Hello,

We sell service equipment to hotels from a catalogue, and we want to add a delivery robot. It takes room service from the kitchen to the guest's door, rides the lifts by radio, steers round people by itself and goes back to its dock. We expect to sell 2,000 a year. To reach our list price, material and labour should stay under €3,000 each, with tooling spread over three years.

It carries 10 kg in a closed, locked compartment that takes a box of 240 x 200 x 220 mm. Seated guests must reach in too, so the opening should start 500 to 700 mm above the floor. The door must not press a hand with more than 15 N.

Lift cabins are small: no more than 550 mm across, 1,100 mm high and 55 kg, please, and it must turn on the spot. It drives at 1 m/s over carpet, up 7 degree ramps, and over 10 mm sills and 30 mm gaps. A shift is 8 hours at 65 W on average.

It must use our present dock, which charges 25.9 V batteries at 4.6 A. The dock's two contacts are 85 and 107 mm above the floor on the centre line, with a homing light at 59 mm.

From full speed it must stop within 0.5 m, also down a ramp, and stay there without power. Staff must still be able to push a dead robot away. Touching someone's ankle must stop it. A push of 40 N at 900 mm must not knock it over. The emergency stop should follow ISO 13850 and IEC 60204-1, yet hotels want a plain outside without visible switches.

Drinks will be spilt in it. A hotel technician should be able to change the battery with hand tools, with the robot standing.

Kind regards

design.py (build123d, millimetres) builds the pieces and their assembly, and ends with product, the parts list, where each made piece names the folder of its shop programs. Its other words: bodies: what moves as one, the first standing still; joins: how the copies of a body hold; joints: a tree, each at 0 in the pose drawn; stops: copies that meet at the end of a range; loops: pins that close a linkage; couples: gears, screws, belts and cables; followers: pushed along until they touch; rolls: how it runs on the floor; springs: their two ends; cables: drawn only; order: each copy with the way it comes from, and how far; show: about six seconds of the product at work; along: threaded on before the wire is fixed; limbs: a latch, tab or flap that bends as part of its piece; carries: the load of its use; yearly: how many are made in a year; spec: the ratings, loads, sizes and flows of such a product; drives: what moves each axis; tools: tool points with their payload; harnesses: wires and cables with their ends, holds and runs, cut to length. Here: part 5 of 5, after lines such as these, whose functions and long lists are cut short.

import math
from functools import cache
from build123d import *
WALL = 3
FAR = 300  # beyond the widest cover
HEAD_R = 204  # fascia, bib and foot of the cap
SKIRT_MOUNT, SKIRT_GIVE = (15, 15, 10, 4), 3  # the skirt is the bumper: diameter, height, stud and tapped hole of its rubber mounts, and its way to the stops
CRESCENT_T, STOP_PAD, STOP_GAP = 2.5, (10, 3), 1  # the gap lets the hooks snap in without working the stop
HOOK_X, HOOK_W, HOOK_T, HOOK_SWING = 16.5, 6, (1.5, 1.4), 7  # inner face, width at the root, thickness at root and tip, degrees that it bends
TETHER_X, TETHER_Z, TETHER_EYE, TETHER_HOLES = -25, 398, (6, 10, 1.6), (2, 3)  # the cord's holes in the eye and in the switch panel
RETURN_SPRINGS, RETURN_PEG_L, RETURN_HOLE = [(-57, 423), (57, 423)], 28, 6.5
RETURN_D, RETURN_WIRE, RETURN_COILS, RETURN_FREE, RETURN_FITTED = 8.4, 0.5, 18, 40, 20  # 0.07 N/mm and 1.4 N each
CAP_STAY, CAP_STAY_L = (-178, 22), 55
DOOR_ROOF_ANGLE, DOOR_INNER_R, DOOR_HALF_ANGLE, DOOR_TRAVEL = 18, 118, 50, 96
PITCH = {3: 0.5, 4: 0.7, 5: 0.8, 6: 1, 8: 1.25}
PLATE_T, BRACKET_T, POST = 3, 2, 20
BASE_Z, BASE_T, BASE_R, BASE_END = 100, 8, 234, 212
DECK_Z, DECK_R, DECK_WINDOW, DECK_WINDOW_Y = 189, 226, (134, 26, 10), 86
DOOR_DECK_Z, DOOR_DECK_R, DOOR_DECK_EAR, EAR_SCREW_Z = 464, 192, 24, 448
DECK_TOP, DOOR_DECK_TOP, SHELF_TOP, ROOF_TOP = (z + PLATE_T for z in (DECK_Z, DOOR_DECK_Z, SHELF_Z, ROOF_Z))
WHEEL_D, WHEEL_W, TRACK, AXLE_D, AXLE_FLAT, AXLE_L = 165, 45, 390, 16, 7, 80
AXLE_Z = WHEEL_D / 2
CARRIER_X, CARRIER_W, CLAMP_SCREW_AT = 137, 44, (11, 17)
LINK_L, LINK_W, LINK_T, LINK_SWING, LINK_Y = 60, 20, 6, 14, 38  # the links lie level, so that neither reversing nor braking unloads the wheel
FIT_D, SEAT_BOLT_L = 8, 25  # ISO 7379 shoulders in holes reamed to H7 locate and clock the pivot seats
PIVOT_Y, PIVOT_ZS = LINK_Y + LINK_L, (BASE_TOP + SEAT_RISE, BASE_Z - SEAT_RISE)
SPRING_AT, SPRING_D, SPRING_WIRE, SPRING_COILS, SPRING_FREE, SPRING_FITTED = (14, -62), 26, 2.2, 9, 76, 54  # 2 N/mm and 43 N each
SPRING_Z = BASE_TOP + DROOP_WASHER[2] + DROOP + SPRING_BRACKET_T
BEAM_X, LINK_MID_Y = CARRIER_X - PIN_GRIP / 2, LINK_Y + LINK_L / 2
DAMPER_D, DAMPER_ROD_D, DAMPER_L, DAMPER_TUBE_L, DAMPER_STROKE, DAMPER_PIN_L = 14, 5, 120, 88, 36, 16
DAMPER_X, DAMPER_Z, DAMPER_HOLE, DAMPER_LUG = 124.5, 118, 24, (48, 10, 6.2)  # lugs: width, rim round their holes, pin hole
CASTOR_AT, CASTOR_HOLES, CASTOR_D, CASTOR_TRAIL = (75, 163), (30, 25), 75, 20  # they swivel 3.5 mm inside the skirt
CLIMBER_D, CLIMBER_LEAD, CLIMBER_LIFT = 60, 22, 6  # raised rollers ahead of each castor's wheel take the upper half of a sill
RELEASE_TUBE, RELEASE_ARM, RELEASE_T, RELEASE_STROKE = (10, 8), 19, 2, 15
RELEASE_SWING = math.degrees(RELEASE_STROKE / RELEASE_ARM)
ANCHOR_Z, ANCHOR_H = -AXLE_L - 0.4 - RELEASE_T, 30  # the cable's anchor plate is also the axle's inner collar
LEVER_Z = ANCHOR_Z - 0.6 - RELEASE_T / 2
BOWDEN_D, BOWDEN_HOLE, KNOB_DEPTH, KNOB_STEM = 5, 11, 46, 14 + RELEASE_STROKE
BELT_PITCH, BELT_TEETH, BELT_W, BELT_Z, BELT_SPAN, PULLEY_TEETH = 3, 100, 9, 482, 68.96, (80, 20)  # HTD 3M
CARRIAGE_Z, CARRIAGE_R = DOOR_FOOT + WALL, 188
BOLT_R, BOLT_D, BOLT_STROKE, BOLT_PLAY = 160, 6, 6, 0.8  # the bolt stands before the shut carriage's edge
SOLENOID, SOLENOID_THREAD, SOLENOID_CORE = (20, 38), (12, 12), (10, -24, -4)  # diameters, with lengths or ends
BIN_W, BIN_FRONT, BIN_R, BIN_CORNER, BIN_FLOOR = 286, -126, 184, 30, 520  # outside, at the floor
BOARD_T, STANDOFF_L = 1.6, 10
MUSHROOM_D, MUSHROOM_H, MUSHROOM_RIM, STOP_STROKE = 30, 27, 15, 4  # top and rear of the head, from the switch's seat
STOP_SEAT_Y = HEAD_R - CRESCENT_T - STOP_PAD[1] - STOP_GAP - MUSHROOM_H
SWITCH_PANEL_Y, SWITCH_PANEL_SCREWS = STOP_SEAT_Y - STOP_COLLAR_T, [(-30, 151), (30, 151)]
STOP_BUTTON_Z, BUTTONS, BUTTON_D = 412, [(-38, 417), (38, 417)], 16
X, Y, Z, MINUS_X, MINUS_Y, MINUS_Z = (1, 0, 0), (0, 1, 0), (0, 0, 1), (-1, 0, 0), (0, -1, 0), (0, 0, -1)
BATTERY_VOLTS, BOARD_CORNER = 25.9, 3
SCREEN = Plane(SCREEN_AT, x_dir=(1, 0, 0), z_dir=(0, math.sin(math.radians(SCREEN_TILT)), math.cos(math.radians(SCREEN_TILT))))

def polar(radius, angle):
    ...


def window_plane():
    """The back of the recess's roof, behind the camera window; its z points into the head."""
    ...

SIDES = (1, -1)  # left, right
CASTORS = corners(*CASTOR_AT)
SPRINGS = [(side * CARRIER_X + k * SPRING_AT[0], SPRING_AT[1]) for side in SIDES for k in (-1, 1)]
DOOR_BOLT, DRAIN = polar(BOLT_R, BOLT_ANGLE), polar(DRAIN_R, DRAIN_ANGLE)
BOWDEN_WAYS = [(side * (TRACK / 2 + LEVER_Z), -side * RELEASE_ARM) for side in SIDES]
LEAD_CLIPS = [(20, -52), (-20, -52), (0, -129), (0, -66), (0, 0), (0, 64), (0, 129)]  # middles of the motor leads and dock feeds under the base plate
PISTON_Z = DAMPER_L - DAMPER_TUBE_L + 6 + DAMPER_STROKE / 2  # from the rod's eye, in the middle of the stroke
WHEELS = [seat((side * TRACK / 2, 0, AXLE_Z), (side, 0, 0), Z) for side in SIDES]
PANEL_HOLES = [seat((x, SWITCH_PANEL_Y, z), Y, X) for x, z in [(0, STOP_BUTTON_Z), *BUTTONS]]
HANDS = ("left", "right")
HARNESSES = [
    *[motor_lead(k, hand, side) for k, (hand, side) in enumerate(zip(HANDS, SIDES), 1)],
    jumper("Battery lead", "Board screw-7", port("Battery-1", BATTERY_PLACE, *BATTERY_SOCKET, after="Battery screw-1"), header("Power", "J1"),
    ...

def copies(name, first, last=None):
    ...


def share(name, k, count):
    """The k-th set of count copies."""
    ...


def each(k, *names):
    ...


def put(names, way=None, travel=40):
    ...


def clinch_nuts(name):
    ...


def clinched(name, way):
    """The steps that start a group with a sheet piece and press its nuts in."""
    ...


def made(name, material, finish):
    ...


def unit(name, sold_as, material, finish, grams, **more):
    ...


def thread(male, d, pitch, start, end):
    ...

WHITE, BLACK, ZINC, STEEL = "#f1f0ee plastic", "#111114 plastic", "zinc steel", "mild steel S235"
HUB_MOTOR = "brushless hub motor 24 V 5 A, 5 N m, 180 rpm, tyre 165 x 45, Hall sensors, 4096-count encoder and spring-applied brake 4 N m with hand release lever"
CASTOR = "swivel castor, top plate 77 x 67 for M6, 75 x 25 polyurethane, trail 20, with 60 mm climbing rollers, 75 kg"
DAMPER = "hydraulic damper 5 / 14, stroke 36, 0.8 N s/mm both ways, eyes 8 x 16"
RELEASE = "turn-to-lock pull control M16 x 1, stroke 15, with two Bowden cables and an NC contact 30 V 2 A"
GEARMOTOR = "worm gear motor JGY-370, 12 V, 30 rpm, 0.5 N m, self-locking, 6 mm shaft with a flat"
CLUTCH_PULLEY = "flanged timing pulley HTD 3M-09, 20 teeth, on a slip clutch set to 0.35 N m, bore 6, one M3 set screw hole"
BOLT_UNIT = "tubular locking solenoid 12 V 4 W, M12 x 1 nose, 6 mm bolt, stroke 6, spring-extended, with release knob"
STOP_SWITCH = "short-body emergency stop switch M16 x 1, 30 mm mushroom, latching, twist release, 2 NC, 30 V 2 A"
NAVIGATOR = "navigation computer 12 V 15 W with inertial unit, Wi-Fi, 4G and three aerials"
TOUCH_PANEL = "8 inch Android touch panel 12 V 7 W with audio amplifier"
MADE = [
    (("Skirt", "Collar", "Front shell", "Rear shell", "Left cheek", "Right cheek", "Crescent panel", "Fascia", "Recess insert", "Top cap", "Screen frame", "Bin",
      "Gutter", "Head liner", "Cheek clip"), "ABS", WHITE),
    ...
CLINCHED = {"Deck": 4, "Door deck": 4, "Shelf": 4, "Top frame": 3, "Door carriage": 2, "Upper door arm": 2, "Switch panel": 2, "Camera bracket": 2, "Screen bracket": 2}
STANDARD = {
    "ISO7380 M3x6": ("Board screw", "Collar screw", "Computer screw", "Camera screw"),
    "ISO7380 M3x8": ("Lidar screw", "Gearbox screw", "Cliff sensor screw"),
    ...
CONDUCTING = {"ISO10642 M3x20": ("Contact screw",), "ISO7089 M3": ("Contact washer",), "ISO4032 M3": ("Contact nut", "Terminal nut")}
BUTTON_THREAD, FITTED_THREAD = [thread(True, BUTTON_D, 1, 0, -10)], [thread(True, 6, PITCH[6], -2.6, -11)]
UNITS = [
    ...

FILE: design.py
    unit("Hub brake", HUB_MOTOR, "steel", "blackened steel", 370),
    unit("Hub brake disc", HUB_MOTOR, "steel", "steel", 50),
    unit("Hub bearing", HUB_MOTOR, "steel", "steel", 25),  # a ball bearing drawn as one ring that turns with the wheel
    unit("Hub rotor", HUB_MOTOR, "aluminium", "black paint", 350),
    unit("Hub magnets", HUB_MOTOR, "steel", "nickel", 320),
    unit("Hub cover", HUB_MOTOR, "aluminium", "black paint", 130),
    unit("Tyre", HUB_MOTOR, "rubber", "black rubber", 340),
    unit("Castor plate", CASTOR, ZINC, ZINC, 153),
    unit("Castor fork", CASTOR, ZINC, ZINC, 194),
    unit("Castor wheel", CASTOR, "rubber", "grey", 87),
    unit("Castor climber", CASTOR, "PA6", "grey", 42),
    unit("Damper tube", DAMPER, "steel", "black paint", 52),
    unit("Damper rod", DAMPER, "steel", "chrome", 22),
    unit("Seat bolt", f"shoulder screw 8 x {SEAT_BOLT_L}, M6, ISO 7379, 12.9", "steel", "blackened steel", 17, threads=FITTED_THREAD),
    unit("Damper pin", f"shoulder screw 8 x {DAMPER_PIN_L}, M6, ISO 7379, 12.9", "steel", "blackened steel", 14, threads=FITTED_THREAD),
    unit("Skirt mount", "rubber buffer mount 15 x 15, M4 stud 10 long and tapped hole, 45 Shore A", "rubber", "black rubber", 7.6,
         threads=[thread(True, 4, PITCH[4], SKIRT_MOUNT[1], sum(SKIRT_MOUNT[1:3])), thread(False, 4, PITCH[4], 0, SKIRT_MOUNT[3])]),
    unit("Bump switch", "sealed V3 microswitch with hinge lever, NC, 0.5 N, with leads", "PBT", BLACK, 8),
    unit("Cliff sensor", "time-of-flight floor sensor 5 V, opens beyond 130 mm, open collector, with flange and lead", "PC", BLACK, 3),
    unit("Link bush", "flanged sintered bush 8 x 12 x 12, flange 16 x 2", "sintered bronze", "bronze", 6),
    unit("Droop washer", "self-adhesive rubber washer 8.4 x 20 x 4, NBR", "rubber", "black rubber", 1.3),
    unit("Lead clip", "nylon P-clip 6.4 mm for M4", "PA6", BLACK, 1),
    unit("Battery", "lithium-ion battery pack 25.9 V 26.8 Ah in a steel case, with protection board (BMS), thermistor, 15 A blade fuse and XT60 socket", "steel", "#27458c paint", 4900),
    unit("Battery pad", "self-adhesive EPDM foam strip 20 x 5, 180 long", "foam", "black foam", 3),
    unit("Contact sleeve", "spacer sleeve 3.2 x 5 x 7", "brass", "nickel", 0.7),
    unit("Wheel driver", "two-channel hub motor servo driver 24 V, 2 x 15 A peak, soft start, CAN, quick-stop input", "aluminium", "black paint", 450),
    unit("Board standoff", "hexagon standoff M3 x 10, male-female", "brass", "brass", 2, threads=[thread(True, 3, PITCH[3], 0, -6), thread(False, 3, PITCH[3], STANDOFF_L, STANDOFF_L - 7)]),
    unit("Cap stay", "hexagon standoff M4 x 55, male-female", "brass", "brass", 21, threads=[thread(True, 4, PITCH[4], 0, -6), thread(False, 4, PITCH[4], CAP_STAY_L, CAP_STAY_L - 9)]),
    unit("Dock receiver", "infrared docking receiver 5 V, 6 mm barrel, with lead", "PC", BLACK, 2),
    unit("Rear sensor", "time-of-flight proximity sensor 5 V, switches at 400 mm, open collector, with lead", "PC", BLACK, 3),
    unit("LED strip", "addressable LED strip 5 V 5 W, 10 mm wide, 1440 long, self-adhesive", "PET", WHITE, 25, flexible=True),
    unit("Levelling spacer", "rubber spacer 3.4 x 10 x 7, NBR, 70 Shore A", "rubber", "black rubber", 0.6),
    unit("Lidar", "2D lidar 270 degrees, 25 m, 12 V 3 W, Ethernet", "aluminium", "#0c1050 paint", 250),
    unit("Computer", NAVIGATOR, "aluminium", "dark grey paint", 850),
    unit("Aerial", NAVIGATOR, "ABS", BLACK, 9),
    unit("Fan", "axial fan 60 x 60 x 15, 12 V 1.2 W, 28 m3/h", "PBT", BLACK, 40),
    unit("Door gearbox", GEARMOTOR, "zinc alloy", "zinc alloy", 95),
    unit("Door motor", GEARMOTOR, "nickel steel", "nickel", 52),
    unit("Door motor shaft", GEARMOTOR, "steel", "steel", 9),
    unit("Motor pulley", CLUTCH_PULLEY, "aluminium 6061", "aluminium", 7),
    unit("Slip clutch", CLUTCH_PULLEY, "steel", "blackened steel", 26),
    unit("Bolt solenoid", BOLT_UNIT, "steel", "nickel", 90, threads=[thread(True, SOLENOID_THREAD[0], 1, 0, SOLENOID_THREAD[1])]),
    unit("Door bolt", BOLT_UNIT, "steel", "nickel", 29),
    unit("Door pulley", "timing pulley HTD 3M, 80 teeth, 9 mm belt, bore 32, four M4 holes", "aluminium 6061", "aluminium", 125),
    unit("Belt", "timing belt round-tooth 3 mm, 9 wide, endless, 300 long, 100 teeth", "rubber", "black rubber", 6, flexible=True),
    unit("Bearing spacer", "spacer sleeve 12.2 x 15 x 10", "steel", "steel", 5),
    unit("Inner spacer", "spacer sleeve 12.2 x 15 x 17", "steel", "steel", 8),
    unit("Spindle spacer", "spacer sleeve 6.2 x 15 x 4", "steel", "steel", 4.6),
    unit("End switch", "inductive proximity switch M8 x 1, 2 mm, 12 V, NPN open collector, with lead", "brass", "nickel", 18, threads=[thread(True, 8, 1, 0, -44)]),
    unit("Door stop", "rubber buffer sleeve 11.6 x 20 x 40, NBR", "rubber", "black rubber", 10),
    unit("Stop button", STOP_SWITCH, "PA6", BLACK, 14, threads=BUTTON_THREAD),
    unit("Stop mushroom", STOP_SWITCH, "PA6", "red plastic", 8),
    unit("Power button", "latching push switch 16 mm, 30 V 5 A", "stainless steel", "stainless steel", 16, threads=BUTTON_THREAD),
    unit("Release control", RELEASE, "zinc alloy", "nickel", 46, threads=BUTTON_THREAD),
    unit("Release knob", RELEASE, "steel", "black paint", 12),
    unit("Button nut", "panel ring nut M16 x 1", "brass", "nickel", 3, threads=[thread(False, BUTTON_D, 1, 0, 4)]),
    unit("Grommet", "rubber grommet 24 x 28 for a 3 mm panel", "rubber", "black rubber", 2),
    unit("Cable bush", "nylon snap bushing 9 x 11 for a 3 mm panel", "PA6", BLACK, 0.4),
    unit("Base edge trim", "rubber grommet strip for an 8 mm plate, 180 long", "rubber", "black rubber", 6),
    unit("Deck edge trim", "rubber grommet strip for a 3 mm plate, 303 long", "rubber", "black rubber", 7),
    unit("Battery edge trim", "rubber grommet strip for a 3 mm plate, 542 long", "rubber", "black rubber", 12),
    unit("Bin washer", "sealing washer 4.2 x 9 x 1, nylon", "PA6", WHITE, 0.1),
    unit("Drain tube", "silicone tube 8 x 11, 374 long", "silicone", "grey rubber", 19),
    unit("Drip strip", "self-adhesive EPDM wedge profile 6 x 5, 253 long", "rubber", "black rubber", 4),
    unit("Shell screw", "flanged button head screw M3 x 6, ISO 7380-2", "steel", "blackened steel", 0.6, threads=[thread(True, 3, PITCH[3], 0, -6)]),
    unit("Bin lamp", "LED light bar 12 V 1 W, self-adhesive", "PC", WHITE, 14),
    unit("Arm bush", "flanged plain bush 5 x 7 x 5, flange 11, plastic", "acetal (POM)", "grey plastic", 0.2),
    unit("Shoulder screw", "shoulder screw 5 x 10, M4, 12.9", "steel", "blackened steel", 4.3, threads=[thread(True, 4, PITCH[4], 0, -8)]),
    unit("Depth camera", "stereo depth camera 90 x 25 x 25, USB-C, 5 V 2 W", "aluminium", "aluminium", 72),
    unit("Touch panel", TOUCH_PANEL, "aluminium", "dark grey paint", 330),
    unit("Display", TOUCH_PANEL, "PC", "#a9bdf5 plastic", 80),
    unit("Speaker", "loudspeaker 4 ohm 3 W, 40 mm square frame for bonding, with lead", "steel", "black paint", 40),
    unit("Microphone array", "seven-microphone array module, USB, 5 V, with lead", "FR4", "green", 22),
    unit("Sonar transducer", "ultrasonic transducer 40 kHz, 14 mm, with pins", "aluminium", "black paint", 2),
    unit("Sonar board", "two-channel ultrasonic ranging module 5 V, serial with 3V3 logic", "FR4", "green", 14),
    unit("Brush strip", "self-adhesive pile brush strip 8 x 3.5", "felt", "black felt", 4),
]
PIECES = {
    **{k: v for names, material, finish in MADE for name in names for k, v in made(name, material, finish).items()},
    **{name: {"bought": size} for size, names in STANDARD.items() for name in names},
    **{name: {"bought": size, "material": "brass", "finish": "nickel"} for size, names in CONDUCTING.items() for name in names},
    **{k: v for entry in UNITS for k, v in entry.items()},
}

BODIES = {
    "frame": ["Base plate-1"],
    "door": [*each(1, "Door", "Door carriage", "Door hub", "Door pulley", "Upper door arm", "Arm bush"), *copies("Bearing outer ring", 1, 2), *copies("Carriage screw", 1, 4), *copies("Door screw", 1, 4),
             *clinch_nuts("Door carriage"), *clinch_nuts("Upper door arm")],
    "door motor shaft": each(1, "Door motor shaft", "Motor pulley", "Slip clutch", "Pulley set screw"),
    "door bolt": ["Door bolt-1"],
    "stop mushroom": ["Stop mushroom-1"],
    "stop plate": each(1, "Crescent panel", "Stop pad"),
    "release knob": ["Release knob-1"],
}
HOOK_ROOT_Y = HEAD_R - 2 * CRESCENT_T
LIMBS = [
    {"name": f"hook {k}", "of": "Crescent panel-1", "box": [[side * HOOK_X - 3, STOP_SEAT_Y, STOP_BUTTON_Z - HOOK_W], [side * HOOK_X + 3, HOOK_ROOT_Y, STOP_BUTTON_Z + HOOK_W]],
     "at": [side * (HOOK_X + HOOK_T[0] / 2), HOOK_ROOT_Y, STOP_BUTTON_Z], "axis": [0, 0, side], "range": [0, HOOK_SWING]} for k, side in enumerate(SIDES, 1)]
JOINTS = [
    {"name": "door", "type": "hinge", "on": "frame", "moves": "door", "at": [0, 0, CARRIAGE_Z], "axis": MINUS_Z, "range": [0, DOOR_TRAVEL], "after": {"door bolt": BOLT_STROKE}},
    {"name": "door motor", "type": "hinge", "on": "frame", "moves": "door motor shaft", "at": [-BELT_SPAN, 0, DOOR_DECK_Z], "axis": MINUS_Z},
    {"name": "door bolt", "type": "slide", "on": "frame", "moves": "door bolt", "at": [*DOOR_BOLT, DOOR_DECK_Z], "axis": MINUS_Z, "range": [0, BOLT_STROKE],
     "holds_by": each(1, "Door bolt", "Bolt solenoid")},
    {"name": "emergency stop", "type": "slide", "on": "frame", "moves": "stop mushroom", "at": [0, SWITCH_PANEL_Y, STOP_BUTTON_Z], "axis": MINUS_Y, "range": [0, STOP_STROKE],
     "holds_by": each(1, "Stop mushroom", "Stop button")},
    {"name": "stop plate off", "type": "slide", "on": "stop mushroom", "moves": "stop plate", "at": [0, HEAD_R, STOP_BUTTON_Z], "axis": Y, "range": [-STOP_GAP, 60], "comes_out": True,
     "holds_by": each(1, "Crescent panel", "Stop mushroom"), "after": {limb["name"]: HOOK_SWING for limb in LIMBS}},
    {"name": "brake release", "type": "slide", "on": "frame", "moves": "release knob", "at": list(PANEL_HOLES[2].position), "axis": Y, "range": [0, RELEASE_STROKE],
     "holds_by": each(1, "Release knob", "Release control"), "after": {"stop plate off": 60}},
]
JOINS = [
    ["Light ring-1", "Collar-1", "glue"], ["LED strip-1", "Collar-1", "glue"], ["Recess insert-1", "Fascia-1", "glue"], ["Camera window-1", "Recess insert-1", "glue"],
    ["Bin lamp-1", "Top frame-1", "glue"], ["Brush strip-1", "Rear shell-1", "glue"], ["Drip strip-1", "Rear shell-1", "glue"], ["Drain tube-1", "Gutter-1", "press"],
    ["Battery pad-1", "Battery strap-1", "glue"], ["Stop pad-1", "Crescent panel-1", "glue"], ["Cheek clip-1", "Left cheek-1", "glue"], ["Cheek clip-2", "Right cheek-1", "glue"],
    ["Microphone gasket-1", "Top cap-1", "glue"], ["Microphone array-1", "Microphone gasket-1", "glue"],
    ["Cap insert-1", "Top cap-1", "press"],  # knurled, and melted in with a hot punch
    ["Arm bush-1", "Upper door arm-1", "press"], ["Display-1", "Screen frame-1", "glue"], ["Touch panel-1", "Display-1", "glue"],
    *[join for k in (1, 2) for name in share("Strip magnet", k, 2) for join in ([name, f"Side strip-{k}", "glue"], [name, f"Side rail-{k}", "magnet"])],
    # The sheet flows into the knurl and groove of each clinch nut
    *[[nut, f"{name}-1", "press"] for name in CLINCHED for nut in clinch_nuts(name)],
    *[[nut, "Deck-1", "press"] for nut in copies("Battery nut", 1, 2) + copies("Damper bracket nut", 1, 4)],
    *[[nut, f"Switch bar-{k}", "press"] for k in (1, 2) for nut in share("Switch bar nut", k, 4)],
    *[[name, "Deck-1", "snap"] for name in copies("Cable bush", 1, 2)],
    *[[name, "Top cap-1", "glue"] for name in copies("Speaker", 1, 2)],
    *[[name, "Base plate-1", "glue"] for name in copies("Droop washer", 1, 4)],
    *[[name, "Skirt-1", "glue"] for name in [*copies("Dock receiver", 1, 2), "Rear sensor-1"]],
    *[[name, "Door hub-1", "press"] for name in copies("Bearing outer ring", 1, 2)],
    *[[*each(k, "Door stop", "Shelf pillar"), "press"] for k in (1, 2)],
    *[[name, f"Pivot seat-{k}", "press"] for k in range(1, 5) for name in share("Link bush", k + 4, 2)],
    *[join for k in range(1, 5) for join in ([f"Sonar sleeve-{k}", "Fascia-1", "press"], [*each(k, "Sonar transducer", "Sonar sleeve"), "press"], [f"Sonar transducer-{k}", "Sonar board-1", "solder"])],
]
STOPS = [{"joint": "door", "at": at, "between": ["Door carriage-1", f"Door stop-{k}"]} for k, at in ((1, 0), (2, DOOR_TRAVEL))]
STOPS += [{"joint": joint, "at": at, "between": each(1, *names)} for joint, stroke, names in (
    ("door bolt", BOLT_STROKE, ("Door bolt", "Bolt solenoid")), ("emergency stop", STOP_STROKE, ("Stop mushroom", "Stop button")),
    ("brake release", RELEASE_STROKE, ("Release knob", "Release control"))) for at in (0, stroke)]
STOPS.append({"joint": "stop plate off", "at": -STOP_GAP, "between": each(1, "Stop pad", "Stop mushroom")})
# Door: the bridge's current limit holds the motor to 0.3 N m. The 4 to 1 belt makes that 6 N at the door's edge, against 2 N of drag; the controller reads the current, and reverses on a stall. It closes the door at 5 rpm.
#   A hand that forces the door slips the clutch at 7 N, which is 37 N in the belt. The bolt locks it when shut, and is drawn while it runs.
# Wheels: each is pressed down with 124 N. Together they give 121 N, against 92 N on a carpeted 7 degree ramp with the full load. The driver ramps at 0.8 m/s2.
#   Laden and from rest, a 12 mm sill takes a grip of 0.46 forward and 0.50 in reverse. The twist beam adds 3 N/mm against roll.
#   The dampers check the pitch, and are soft enough for the wheels to follow the floor at a ramp's foot and crest.
#   The release knob lifts both brakes without power, and a quarter turn locks it; the crescent panel goes back on only when it is home.
DRIVES = [{"joint": "door", "by": each(1, "Door gearbox", "Door motor shaft"), "rated": 1.1, "peak": 1.15, "speed": 45},
          {"joint": "door bolt", "by": each(1, "Bolt solenoid", "Door bolt"), "rated": 1.5, "peak": 3, "speed": 100}]
COILS = [{"copy": f"Return spring-{k}", "from": ["frame", [x, SWITCH_PANEL_Y, z]], "to": ["stop plate", [x, SWITCH_PANEL_Y + RETURN_FITTED, z]]} for k, (x, z) in enumerate(RETURN_SPRINGS, 1)]
COILS.append({"copy": "Twist beam-1", "from": ["left lower links", [BEAM_X, LINK_MID_Y, PIVOT_ZS[1]]], "to": ["right lower links", [-BEAM_X, LINK_MID_Y, PIVOT_ZS[1]]]})
BOWDEN_BENDS = [([76, 34, 384], [0.45, -0.65, -0.6]), ([-36, 34, 384], [-0.75, -0.35, -0.55])]
COUPLES = [{"follows": "door motor", "drive": "door", "between": ["Motor pulley-1", "Door pulley-1"], "belt": "Belt-1"}]
# The crescent panel's tether is knotted behind both its holes, and hangs in a loop below the switches.
CABLES = [{"d": 1, "finish": "white plastic", "through": [
    ["frame", [TETHER_X, SWITCH_PANEL_Y - PLATE_T, TETHER_Z], Y], ["frame", [TETHER_X, SWITCH_PANEL_Y + 1, TETHER_Z], Y], ["frame", [TETHER_X, SWITCH_PANEL_Y + 9, TETHER_Z - 8], MINUS_Z],
    ["frame", [TETHER_X, SWITCH_PANEL_Y + 17, TETHER_Z - 35], Y], ["stop plate", [TETHER_X, HEAD_R - TETHER_EYE[1] + TETHER_EYE[0] / 2, STOP_BUTTON_Z - HOOK_W / 2 + TETHER_EYE[2]], Z]]}]
LOOPS, WHEEL_STEPS, DAMPER_STEPS = [], [], []

for k, (hand, side) in enumerate(zip(HANDS, SIDES), 1):
    x, outward, inward = side * CARRIER_X, (side, 0, 0), (-side, 0, 0)
    fixed = each(k, "Hub axle", "Hub anchor", "Hub stator", "Hub winding", "Hub encoder", "Hub brake")
    turning = [*each(k, "Hub rotor", "Hub brake disc", "Hub magnets", "Hub cover", "Tyre"), *share("Hub bearing", k, 2)]
    bushes, carrier, lever, damper, rod = share("Link bush", k, 4), f"{hand} carrier", f"{hand} release lever", f"{hand} damper", f"{hand} damper rod"
    linking = []
    for n, body, way in ((2 * k - 1, f"{hand} upper links", Z), (2 * k, f"{hand} lower links", MINUS_Z)):
        (outer, inner), pins, clips = share("Link", n, 2)[::side], share("Link pin", n, 2), share("E-clip", n, 2)
        BODIES[body] = [outer, inner, *pins, *clips]
        JOINS += [[pin, inner, "press"] for pin in pins]
        linking += [
            {"group": f"seat {n}", "steps": [put(f"Pivot seat-{n}"), put(f"Link bush-{2 * n + 7}", X), put(f"Link bush-{2 * n + 8}", MINUS_X)]}, put(f"@seat {n}", way),
            {"group": body, "steps": [put(inner), put(pins, inward, 70)]}, put(outer, way, 100), put(f"@{body}", inward, 70), put(clips, way, 100)]
    BODIES[f"{hand} lower links"] += share("Beam screw", k, 2)
    BODIES[carrier] = [*each(k, "Wheel carrier", "Axle cap", "Spring bracket", "Damper foot", "Damper pin", "Damper nut"), *fixed, *bushes,
                       *share("Axle screw", k, 4), *share("Spring bracket screw", k, 2)]
    BODIES |= {f"{hand} wheel": turning, lever: [f"Hub release lever-{k}"], damper: [f"Damper tube-{k}"], rod: [f"Damper rod-{k}"]}
    JOINTS += [
        {"name": f"{hand} suspension", "type": "hinge", "on": "frame", "moves": f"{hand} upper links", "at": [x, PIVOT_Y, PIVOT_ZS[0]], "axis": MINUS_X, "range": [-LINK_SWING, LINK_SWING]},
        {"name": f"{hand} carrier pin", "type": "hinge", "on": f"{hand} upper links", "moves": carrier, "at": [x, LINK_Y, PIVOT_ZS[0]], "axis": X},
        {"name": f"{hand} lower pivot", "type": "hinge", "on": "frame", "moves": f"{hand} lower links", "at": [x, PIVOT_Y, PIVOT_ZS[1]], "axis": MINUS_X},
        {"name": f"{hand} wheel", "type": "hinge", "on": carrier, "moves": f"{hand} wheel", "at": [side * TRACK / 2, 0, AXLE_Z], "axis": X},
        {"name": lever, "type": "hinge", "on": carrier, "moves": lever, "at": [side * (TRACK / 2 + LEVER_Z), 0, AXLE_Z], "axis": inward},
        {"name": damper, "type": "hinge", "on": "frame", "moves": damper, "at": [side * DAMPER_X, 0, DAMPER_Z + DAMPER_L], "axis": X},
        {"name": rod, "type": "slide", "on": damper, "moves": rod, "at": [side * DAMPER_X, 0, DAMPER_Z + PISTON_Z], "axis": Z},
    ]
    LOOPS += [{"between": [f"{hand} lower links", carrier], "at": [x, LINK_Y, PIVOT_ZS[1]], "axis": X}, {"between": [rod, carrier], "at": [side * DAMPER_X, 0, DAMPER_Z], "axis": X}]
    COUPLES.append({"follows": lever, "drive": "brake release", "ratio": RELEASE_SWING / RELEASE_STROKE, "cable": True})
    knob_x, knob_z = BUTTONS[1][0] + side * (BOWDEN_D + 1) / 2, BUTTONS[1][1]
    nipple = Plane(WHEELS[k - 1]).from_local_coords((*polar(RELEASE_ARM, 90 + RELEASE_SWING / 2), LEVER_Z))
    sheath = [["frame", [knob_x, SWITCH_PANEL_Y - KNOB_DEPTH, knob_z], MINUS_Y], ["frame", *BOWDEN_BENDS[k - 1]], ["frame", [*BOWDEN_WAYS[k - 1], DAMPER_Z + DAMPER_L], MINUS_Z],
              ["frame", [*BOWDEN_WAYS[k - 1], DECK_Z], MINUS_Z], [carrier, [*BOWDEN_WAYS[k - 1], AXLE_Z + ANCHOR_H], MINUS_Z]]
    core = [["release knob", [knob_x, SWITCH_PANEL_Y - KNOB_STEM, knob_z], MINUS_Y], *sheath, [lever, list(nipple), MINUS_Z]]
    CABLES += [{"d": BOWDEN_D, "finish": "black rubber", "through": sheath}, {"d": 1.5, "finish": "steel", "through": core}]
    STOPS += [{"joint": f"{hand} suspension", "at": at, "between": [f"Spring bracket-{k}", f"{name}-{2 * k}"]} for at, name in ((-LINK_SWING, "Droop washer"), (LINK_SWING, "Spring guide"))]
    COILS += [{"copy": f"Spring-{n}", "from": [carrier, [*SPRINGS[n - 1], SPRING_Z]], "to": ["frame", [*SPRINGS[n - 1], SPRING_Z + SPRING_FITTED]]} for n in (2 * k - 1, 2 * k)]
    JOINS += [[*each(k, "Hub axle", "Axle cap"), "clamp"], *[[name, f"Wheel carrier-{k}", "press"] for name in bushes]]
    DRIVES.append({"joint": f"{hand} wheel", "by": each(k, "Hub stator", "Hub magnets"), "rated": 5, "peak": 12, "speed": 1080, "brake": True})
    WHEEL_STEPS += [
        {"group": f"{hand} wheel unit", "steps": [
            put(f"Wheel carrier-{k}"), put(bushes[::2], X), put(bushes[1::2], MINUS_X), put(fixed + turning + BODIES[lever], Z, 120), put(f"Axle cap-{k}", Z, 90),
            put(f"Damper foot-{k}", Z, 90), put(share("Axle screw", k, 4), Z, 100),
            put(each(k, "Damper tube", "Damper rod"), inward), put(f"Damper pin-{k}", inward), put(f"Damper nut-{k}", outward, 12),
            put(f"Spring bracket-{k}", MINUS_Y, 60), put(share("Spring bracket screw", k, 2), MINUS_Y, 60), *linking]},
        put(f"@{hand} wheel unit", outward, 140),
    ]
    DAMPER_STEPS += [put(f"Damper bracket-{k}", Z, FAR), put(share("Damper bracket screw", 3 - k, 2), Z, FAR), put(f"Damper pin-{k + 2}", inward), put(f"Damper nut-{k + 2}", outward)]

for k, (x, y) in enumerate(CASTORS, 1):
    BODIES |= {f"castor {part} {k}": [f"Castor {part}-{k}"] for part in ("fork", "wheel", "climber")}
    JOINTS += [
        {"name": f"castor swivel {k}", "type": "hinge", "on": "frame", "moves": f"castor fork {k}", "at": [x, y, BASE_Z], "axis": Z},
        {"name": f"castor wheel {k}", "type": "hinge", "on": f"castor fork {k}", "moves": f"castor wheel {k}", "at": [x, y + CASTOR_TRAIL, CASTOR_D / 2], "axis": X},
        {"name": f"castor climber {k}", "type": "hinge", "on": f"castor fork {k}", "moves": f"castor climber {k}", "at": [x, y - CLIMBER_LEAD, CLIMBER_LIFT + CLIMBER_D / 2], "axis": X},
    ]

ORDER = [
    put("Base plate-1"), put(["Base edge trim-1", *copies("Droop washer", 1, 4)], Z),
    put(copies("Battery stop", 1, 2), Z), put(copies("Battery stop screw", 1, 4), Z),
    put(copies("Lead clip", 1, len(LEAD_CLIPS)), MINUS_Z), put(copies("Lead clip screw", 1, len(LEAD_CLIPS)), MINUS_Z),
    *WHEEL_STEPS,
    put(copies("Seat bolt", 1, 4), MINUS_Z, 140), put(copies("Seat washer", 1, 4), Z, 60), put(copies("Seat nut", 1, 4), Z, 60),
    {"put": ["Twist beam-1"], "path": [[0, -3.5, 0], [0, 0, -110]]}, put(share("Beam screw", 1, 2), MINUS_X), put(share("Beam screw", 2, 2), X),
    put(copies("Spring bolt", 1, 4), MINUS_Z, 200), put(copies("Spring", 1, 4), Z, 90),
    put(copies("Spring guide", 1, 4), Z, 70), put(copies("Preload nut", 1, 4), Z),
    *[step for k in (1, 2) for step in ({"group": f"switch bar {k}", "steps": [
        put(f"Switch bar-{k}"), put(share("Switch bar nut", k, 4), Z), put(share("Bump switch", k, 2), MINUS_Z), put(share("Bump switch screw", k, 4), MINUS_Z)]}, put(f"@switch bar {k}", MINUS_Z, 110))],
    put(copies("Switch bar screw", 1, 4), MINUS_Z, 110), put(copies("Cliff sensor", 1, 2), MINUS_Z, 110), put(copies("Cliff sensor screw", 1, 4), MINUS_Z, 110),
    *[put(each(k, "Castor plate", "Castor fork", "Castor wheel", "Castor climber"), MINUS_Z, 110) for k in range(1, 5)], put(copies("Castor screw", 1, 16), MINUS_Z, 110),
    put(copies("Skirt bracket", 1, 4), MINUS_Z, 110), put(copies("Skirt bracket screw", 1, 4), Z, 110), put(copies("Skirt mount", 1, 4), MINUS_Z),
    put(copies("Deck pillar", 1, 4), Z, 110), put(copies("Base screw", 1, 4), MINUS_Z, 120),
    put("Wheel driver-1", Z, 110), put(copies("Driver screw", 1, 4), Z, 110),
    put(copies("Board standoff", 1, 6), Z, 110), put("Power board-1", Z, 110), put(copies("Board screw", 1, 6), Z, 110),
    {"group": "deck", "steps": [
        *clinched("Deck", MINUS_Z), put(copies("Battery nut", 1, 2) + copies("Damper bracket nut", 1, 4), MINUS_Z),
        put(each(1, "Deck edge trim", "Battery edge trim") + copies("Cable bush", 1, 2), Z), put(copies("Lower post", 1, 4), Z), put(copies("Post screw", 1, 4), MINUS_Z)]},
    put("@deck", Z), put(copies("Deck screw", 1, 4), Z, FAR), *DAMPER_STEPS,
    {"group": "light ring", "steps": [put("Collar-1"), {"put": ["LED strip-1"], "in_place": "wound"}, put("Light ring-1", MINUS_Z)]},
    put("@light ring", Z, FAR), put(copies("Collar washer", 1, 6), Z, FAR), put(copies("Collar screw", 1, 6), Z, FAR),
    {"group": "lidar", "steps": [put("Lidar plate-1"), put("Lidar-1", Z), put(copies("Lidar screw", 1, 4), MINUS_Z)]},
    put(copies("Levelling spacer", 1, 3), Z, FAR), put("@lidar", Z, FAR), put(copies("Lidar plate screw", 1, 3), Z, FAR),
    put(["Computer-1", *copies("Aerial", 1, 3)], Z, FAR), put(copies("Computer screw", 1, 4), Z, FAR), put("Fan-1", Z, FAR), put(copies("Fan screw", 1, 4), Z, FAR),
    put(copies("Board standoff", 7, 10), Z, FAR), put("Control board-1", Z, FAR), put(copies("Board screw", 7, 10), Z, FAR),
    {"group": "skirt", "steps": [put("Skirt-1"), put("Rear sensor-1", MINUS_Y), *[step for k, out, inward in ((1, Y, MINUS_Y), (2, MINUS_Y, Y)) for step in (
        put(f"Contact holder-{k}", inward), put(share("Contact sleeve", k, 4), out), put(share("Charging strip", k, 2), out), put(share("Contact screw", k, 4), out),
        put(share("Contact washer", k, 4), inward), put(share("Contact nut", k, 4), inward), put(f"Dock receiver-{k}", out), put(share("Terminal nut", k, 2), inward))]]},
    put("@skirt", MINUS_Z, 200), put(copies("Skirt screw", 1, 4), MINUS_Z),
    {"group": "stop switch", "steps": [put("Stop collar-1"), put(each(1, "Stop button", "Stop mushroom"), Y, 60)]},
    {"group": "switch panel", "steps": [
        *clinched("Switch panel", MINUS_Z), put("@stop switch", Y), put("Power button-1", Y), put(each(1, "Release control", "Release knob"), Y, 60),
        put(copies("Button nut", 1, 3), MINUS_Y, 60)]},
    {"group": "door carriage", "steps": clinched("Door carriage", Z)},
    *[{"group": f"door rest {k}", "steps": [put(f"Door rest-{k}"), put(f"Door rest nut-{k}", MINUS_Z)]} for k in (1, 2)],
    {"group": "door hub", "steps": [
        put("Door hub-1"), put(each(1, "Bearing inner ring", "Bearing outer ring"), MINUS_Z), put("Inner spacer-1", Z), put(each(2, "Bearing inner ring", "Bearing outer ring"), Z),
        put("Door pulley-1", MINUS_Z), put("@door carriage", Z), put(copies("Carriage screw", 1, 4), Z)]},
    {"group": "door drive", "steps": [
        put("Door deck-1"), put(share("Door deck nut", 1, 2), MINUS_X), put(share("Door deck nut", 2, 2), X), put("Grommet-1", Z),
        put("@door rest 1", Z), put("@door rest 2", Z), put(copies("Door rest nut", 3, 4), MINUS_Z),
        put(each(1, "Door gearbox", "Door motor", "Door motor shaft"), MINUS_Z, 60), put(copies("Gearbox washer", 1, 4), Z), put(copies("Gearbox screw", 1, 4), Z),
        put("@switch panel", MINUS_Z), put(copies("Switch panel screw", 1, 2), Z),
        put(each(1, "Bolt solenoid", "Door bolt"), MINUS_Z, 120), put("Solenoid nut-1", Z, 60),
        put(each(1, "Motor pulley", "Slip clutch"), Z), put("Pulley set screw-1", X), put("Belt-1", Z),
        put("Spindle spacer-1", Z), put(["Door spindle-1", *copies("Shelf pillar", 1, 3)], Z), put(["Spindle screw-1", *copies("Pillar screw", 1, 3)], MINUS_Z, 90), put(copies("Door stop", 1, 2), Z, 60),
        put(copies("End switch", 1, 2), Z, 70), put(copies("End switch nut", 1, 2), Z, 60), put(copies("End switch nut", 3, 4), MINUS_Z, 80),
        put("@door hub", Z, 60), put("Bearing spacer-1", Z)]},
    put("@door drive", Z, 100), put(copies("Post screw", 5, 8), Z, 70),
    {"group": "shelf", "steps": [*clinched("Shelf", MINUS_Z), put("Grommet-2", Z), put(copies("Upper post", 1, 4), Z), put(copies("Post screw", 9, 12), MINUS_Z)]},
    put("@shelf", Z), put(copies("Pillar screw", 4, 7), Z, 350), put("Bin-1", Z, 350), put(copies("Bin washer", 1, 4), Z, 350), put(copies("Bin screw", 1, 4), Z, 350),
    {"group": "camera", "steps": [*clinched("Camera bracket", Z), put("Depth camera-1", tuple(-window_plane().z_dir)), put(copies("Camera screw", 1, 2), tuple(window_plane().z_dir))]},
    {"group": "upper arm", "steps": [*clinched("Upper door arm", MINUS_Z), put("Arm bush-1", MINUS_Z)]},
    {"group": "top frame", "steps": [
        *clinched("Top frame", Z), put("Head liner-1", MINUS_Z, 60), put(copies("Liner screw", 1, 3), MINUS_Z),
        put(["Grommet-3", "Bin lamp-1", "Door pivot-1"], Z), put("@camera", Z, 60), put(["Top frame screw-1", *copies("Head bracket screw", 1, 2)], MINUS_Z),
        put("@upper arm", Z, 60), put("Shoulder screw-1", Z, 60)]},
    put("@top frame", Z), put(copies("Post screw", 13, 16), Z, 110),
    put("Door-1", Y, 150), put(copies("Door screw", 1, 2), MINUS_Z, 60), put(copies("Door screw", 3, 4), Z, 60),
    put("Gutter-1", Y, 160), put(copies("Gutter screw", 1, 2), MINUS_Z, 60), put("Drain tube-1", MINUS_Z, DOOR_DECK_TOP),
    *[step for k, side in enumerate(SIDES, 1) for step in ({"put": [f"Side rail-{k}"], "path": [[0, 0, 45], [side * 100, 0, 0]]}, put(share("Rail screw", k, 2), (side, 0, 0), 60))], put(copies("Rail foot screw", 1, 4), Z, 60),
    {"group": "screen bracket", "steps": clinched("Screen bracket", Y)},
    {"group": "head", "steps": [
        put("Top cap-1"), put("Cap insert-1", MINUS_Z, 130), put(copies("Speaker", 1, 2), MINUS_Z, 160), put("Microphone gasket-1", MINUS_Z, 160), put("Microphone array-1", MINUS_Z, 160),
        put("Screen frame-1", tuple(SCREEN.z_dir)), put(each(1, "Touch panel", "Display"), MINUS_Z, 200), put("@screen bracket", MINUS_Z, 200),
        put(copies("Screen screw", 1, 4), tuple(-SCREEN.z_dir), 200), put("Cap stay-1", MINUS_Z, 130)]},
    put("@head", Z, 160), put(copies("Head bracket screw", 3, 4), MINUS_Y, 120), put("Top frame screw-2", MINUS_Z, 200),
    {"group": "fascia", "steps": [
        put("Fascia-1"), put("Recess insert-1", Y, 160), put("Camera window-1", tuple(window_plane().z_dir), 80), put(copies("Sonar sleeve", 1, 4), MINUS_Y),
        put(copies("Sonar transducer", 1, 4), MINUS_Y), put("Sonar board-1", Y, 160), put(copies("Sonar screw", 1, 2), Y, 160)]},
    {"group": "front", "steps": [put("Front shell-1"), put("@fascia", Y, 220), put(copies("Fascia screw", 1, 3), Y, 220)]},
    put("@front", MINUS_Y, FAR), *[step for k, (hand, side) in enumerate(zip(HANDS, SIDES), 1) for step in (
        {"group": f"{hand} cheek", "steps": [put(f"{hand.title()} cheek-1"), put(f"Cheek clip-{k}", (-side, 0, 0), 60)]}, {"put": [f"@{hand} cheek"], "path": [[0, 0, -20], [0, FAR, 0]]})],
    {"put": ["Battery-1"], "path": [[0, 0, 125], [0, 150, 0]]},
    {"group": "strap", "steps": [put("Battery strap-1"), put("Battery pad-1", MINUS_Z, 70)]}, {"put": ["@strap"], "path": [[0, 0, 70], [0, 150, 0]]}, put(copies("Battery screw", 1, 2), Z, 150),
    {"group": "rear", "steps": [put("Rear shell-1"), put(each(1, "Brush strip", "Drip strip"), MINUS_Y, 220)]},
    put("@rear", Y, FAR),
    *[step for k, side in enumerate(SIDES, 1) for step in (
        put(share("Shell screw", k, 8), (side, 0, 0), 60),
        {"group": f"strip {k}", "steps": [put(f"Side strip-{k}"), put(share("Strip magnet", k, 2), (-side, 0, 0))]}, put(f"@strip {k}", (side, 0, 0), 60))],
    {"group": "stop plate", "steps": [put("Crescent panel-1"), put(["Stop pad-1", *copies("Return spring", 1, 2)], MINUS_Y)]}, put("@stop plate", Y, 60),
]

product = {
    "name": "Hotel delivery robot",
    "yearly": 2000,
    "pieces": PIECES,
    "bodies": BODIES,
    "joins": JOINS,
    "joints": JOINTS,
    "limbs": LIMBS,
    "followers": [{"joint": limb["name"], "between": [limb["name"], "Stop collar-1"], "toward": -1} for limb in LIMBS],
    "loops": LOOPS,
    "stops": STOPS,
    "springs": COILS,
    "couples": COUPLES,
    "cables": CABLES,
    "drives": DRIVES,
    "rolls": {"along": MINUS_Y, "wheels": [["left wheel", "Tyre-1"], ["right wheel", "Tyre-2"], *[[f"castor wheel {k}", f"Castor wheel-{k}"] for k in range(1, 5)]]},
    "tools": [{"on": "Bin-1", "at": [0, 0, BIN_FLOOR + WALL], "payload_kg": 10}],
    "carries": [{"on": ["Bin-1"], "newtons": 100}],
    "harnesses": HARNESSES,
    "order": ORDER,
    "show": [
        {"light": True, "seconds": 0.3},
        {"move": {"roll": 700}, "seconds": 1.8},
        {"move": {"door bolt": BOLT_STROKE}, "seconds": 0.1},
        {"move": {"door": DOOR_TRAVEL}, "seconds": 2.2},
        {"move": {"door": 0}, "seconds": 3.3},
        {"move": {"door bolt": 0}, "seconds": 0.1},
        {"move": {"roll": 0}, "seconds": 1.8},
    ],
    "spec": {"size": [500, 500, 975], "grams": 46000, "volts": BATTERY_VOLTS, "watts": 65, "run_hours": 8},
}
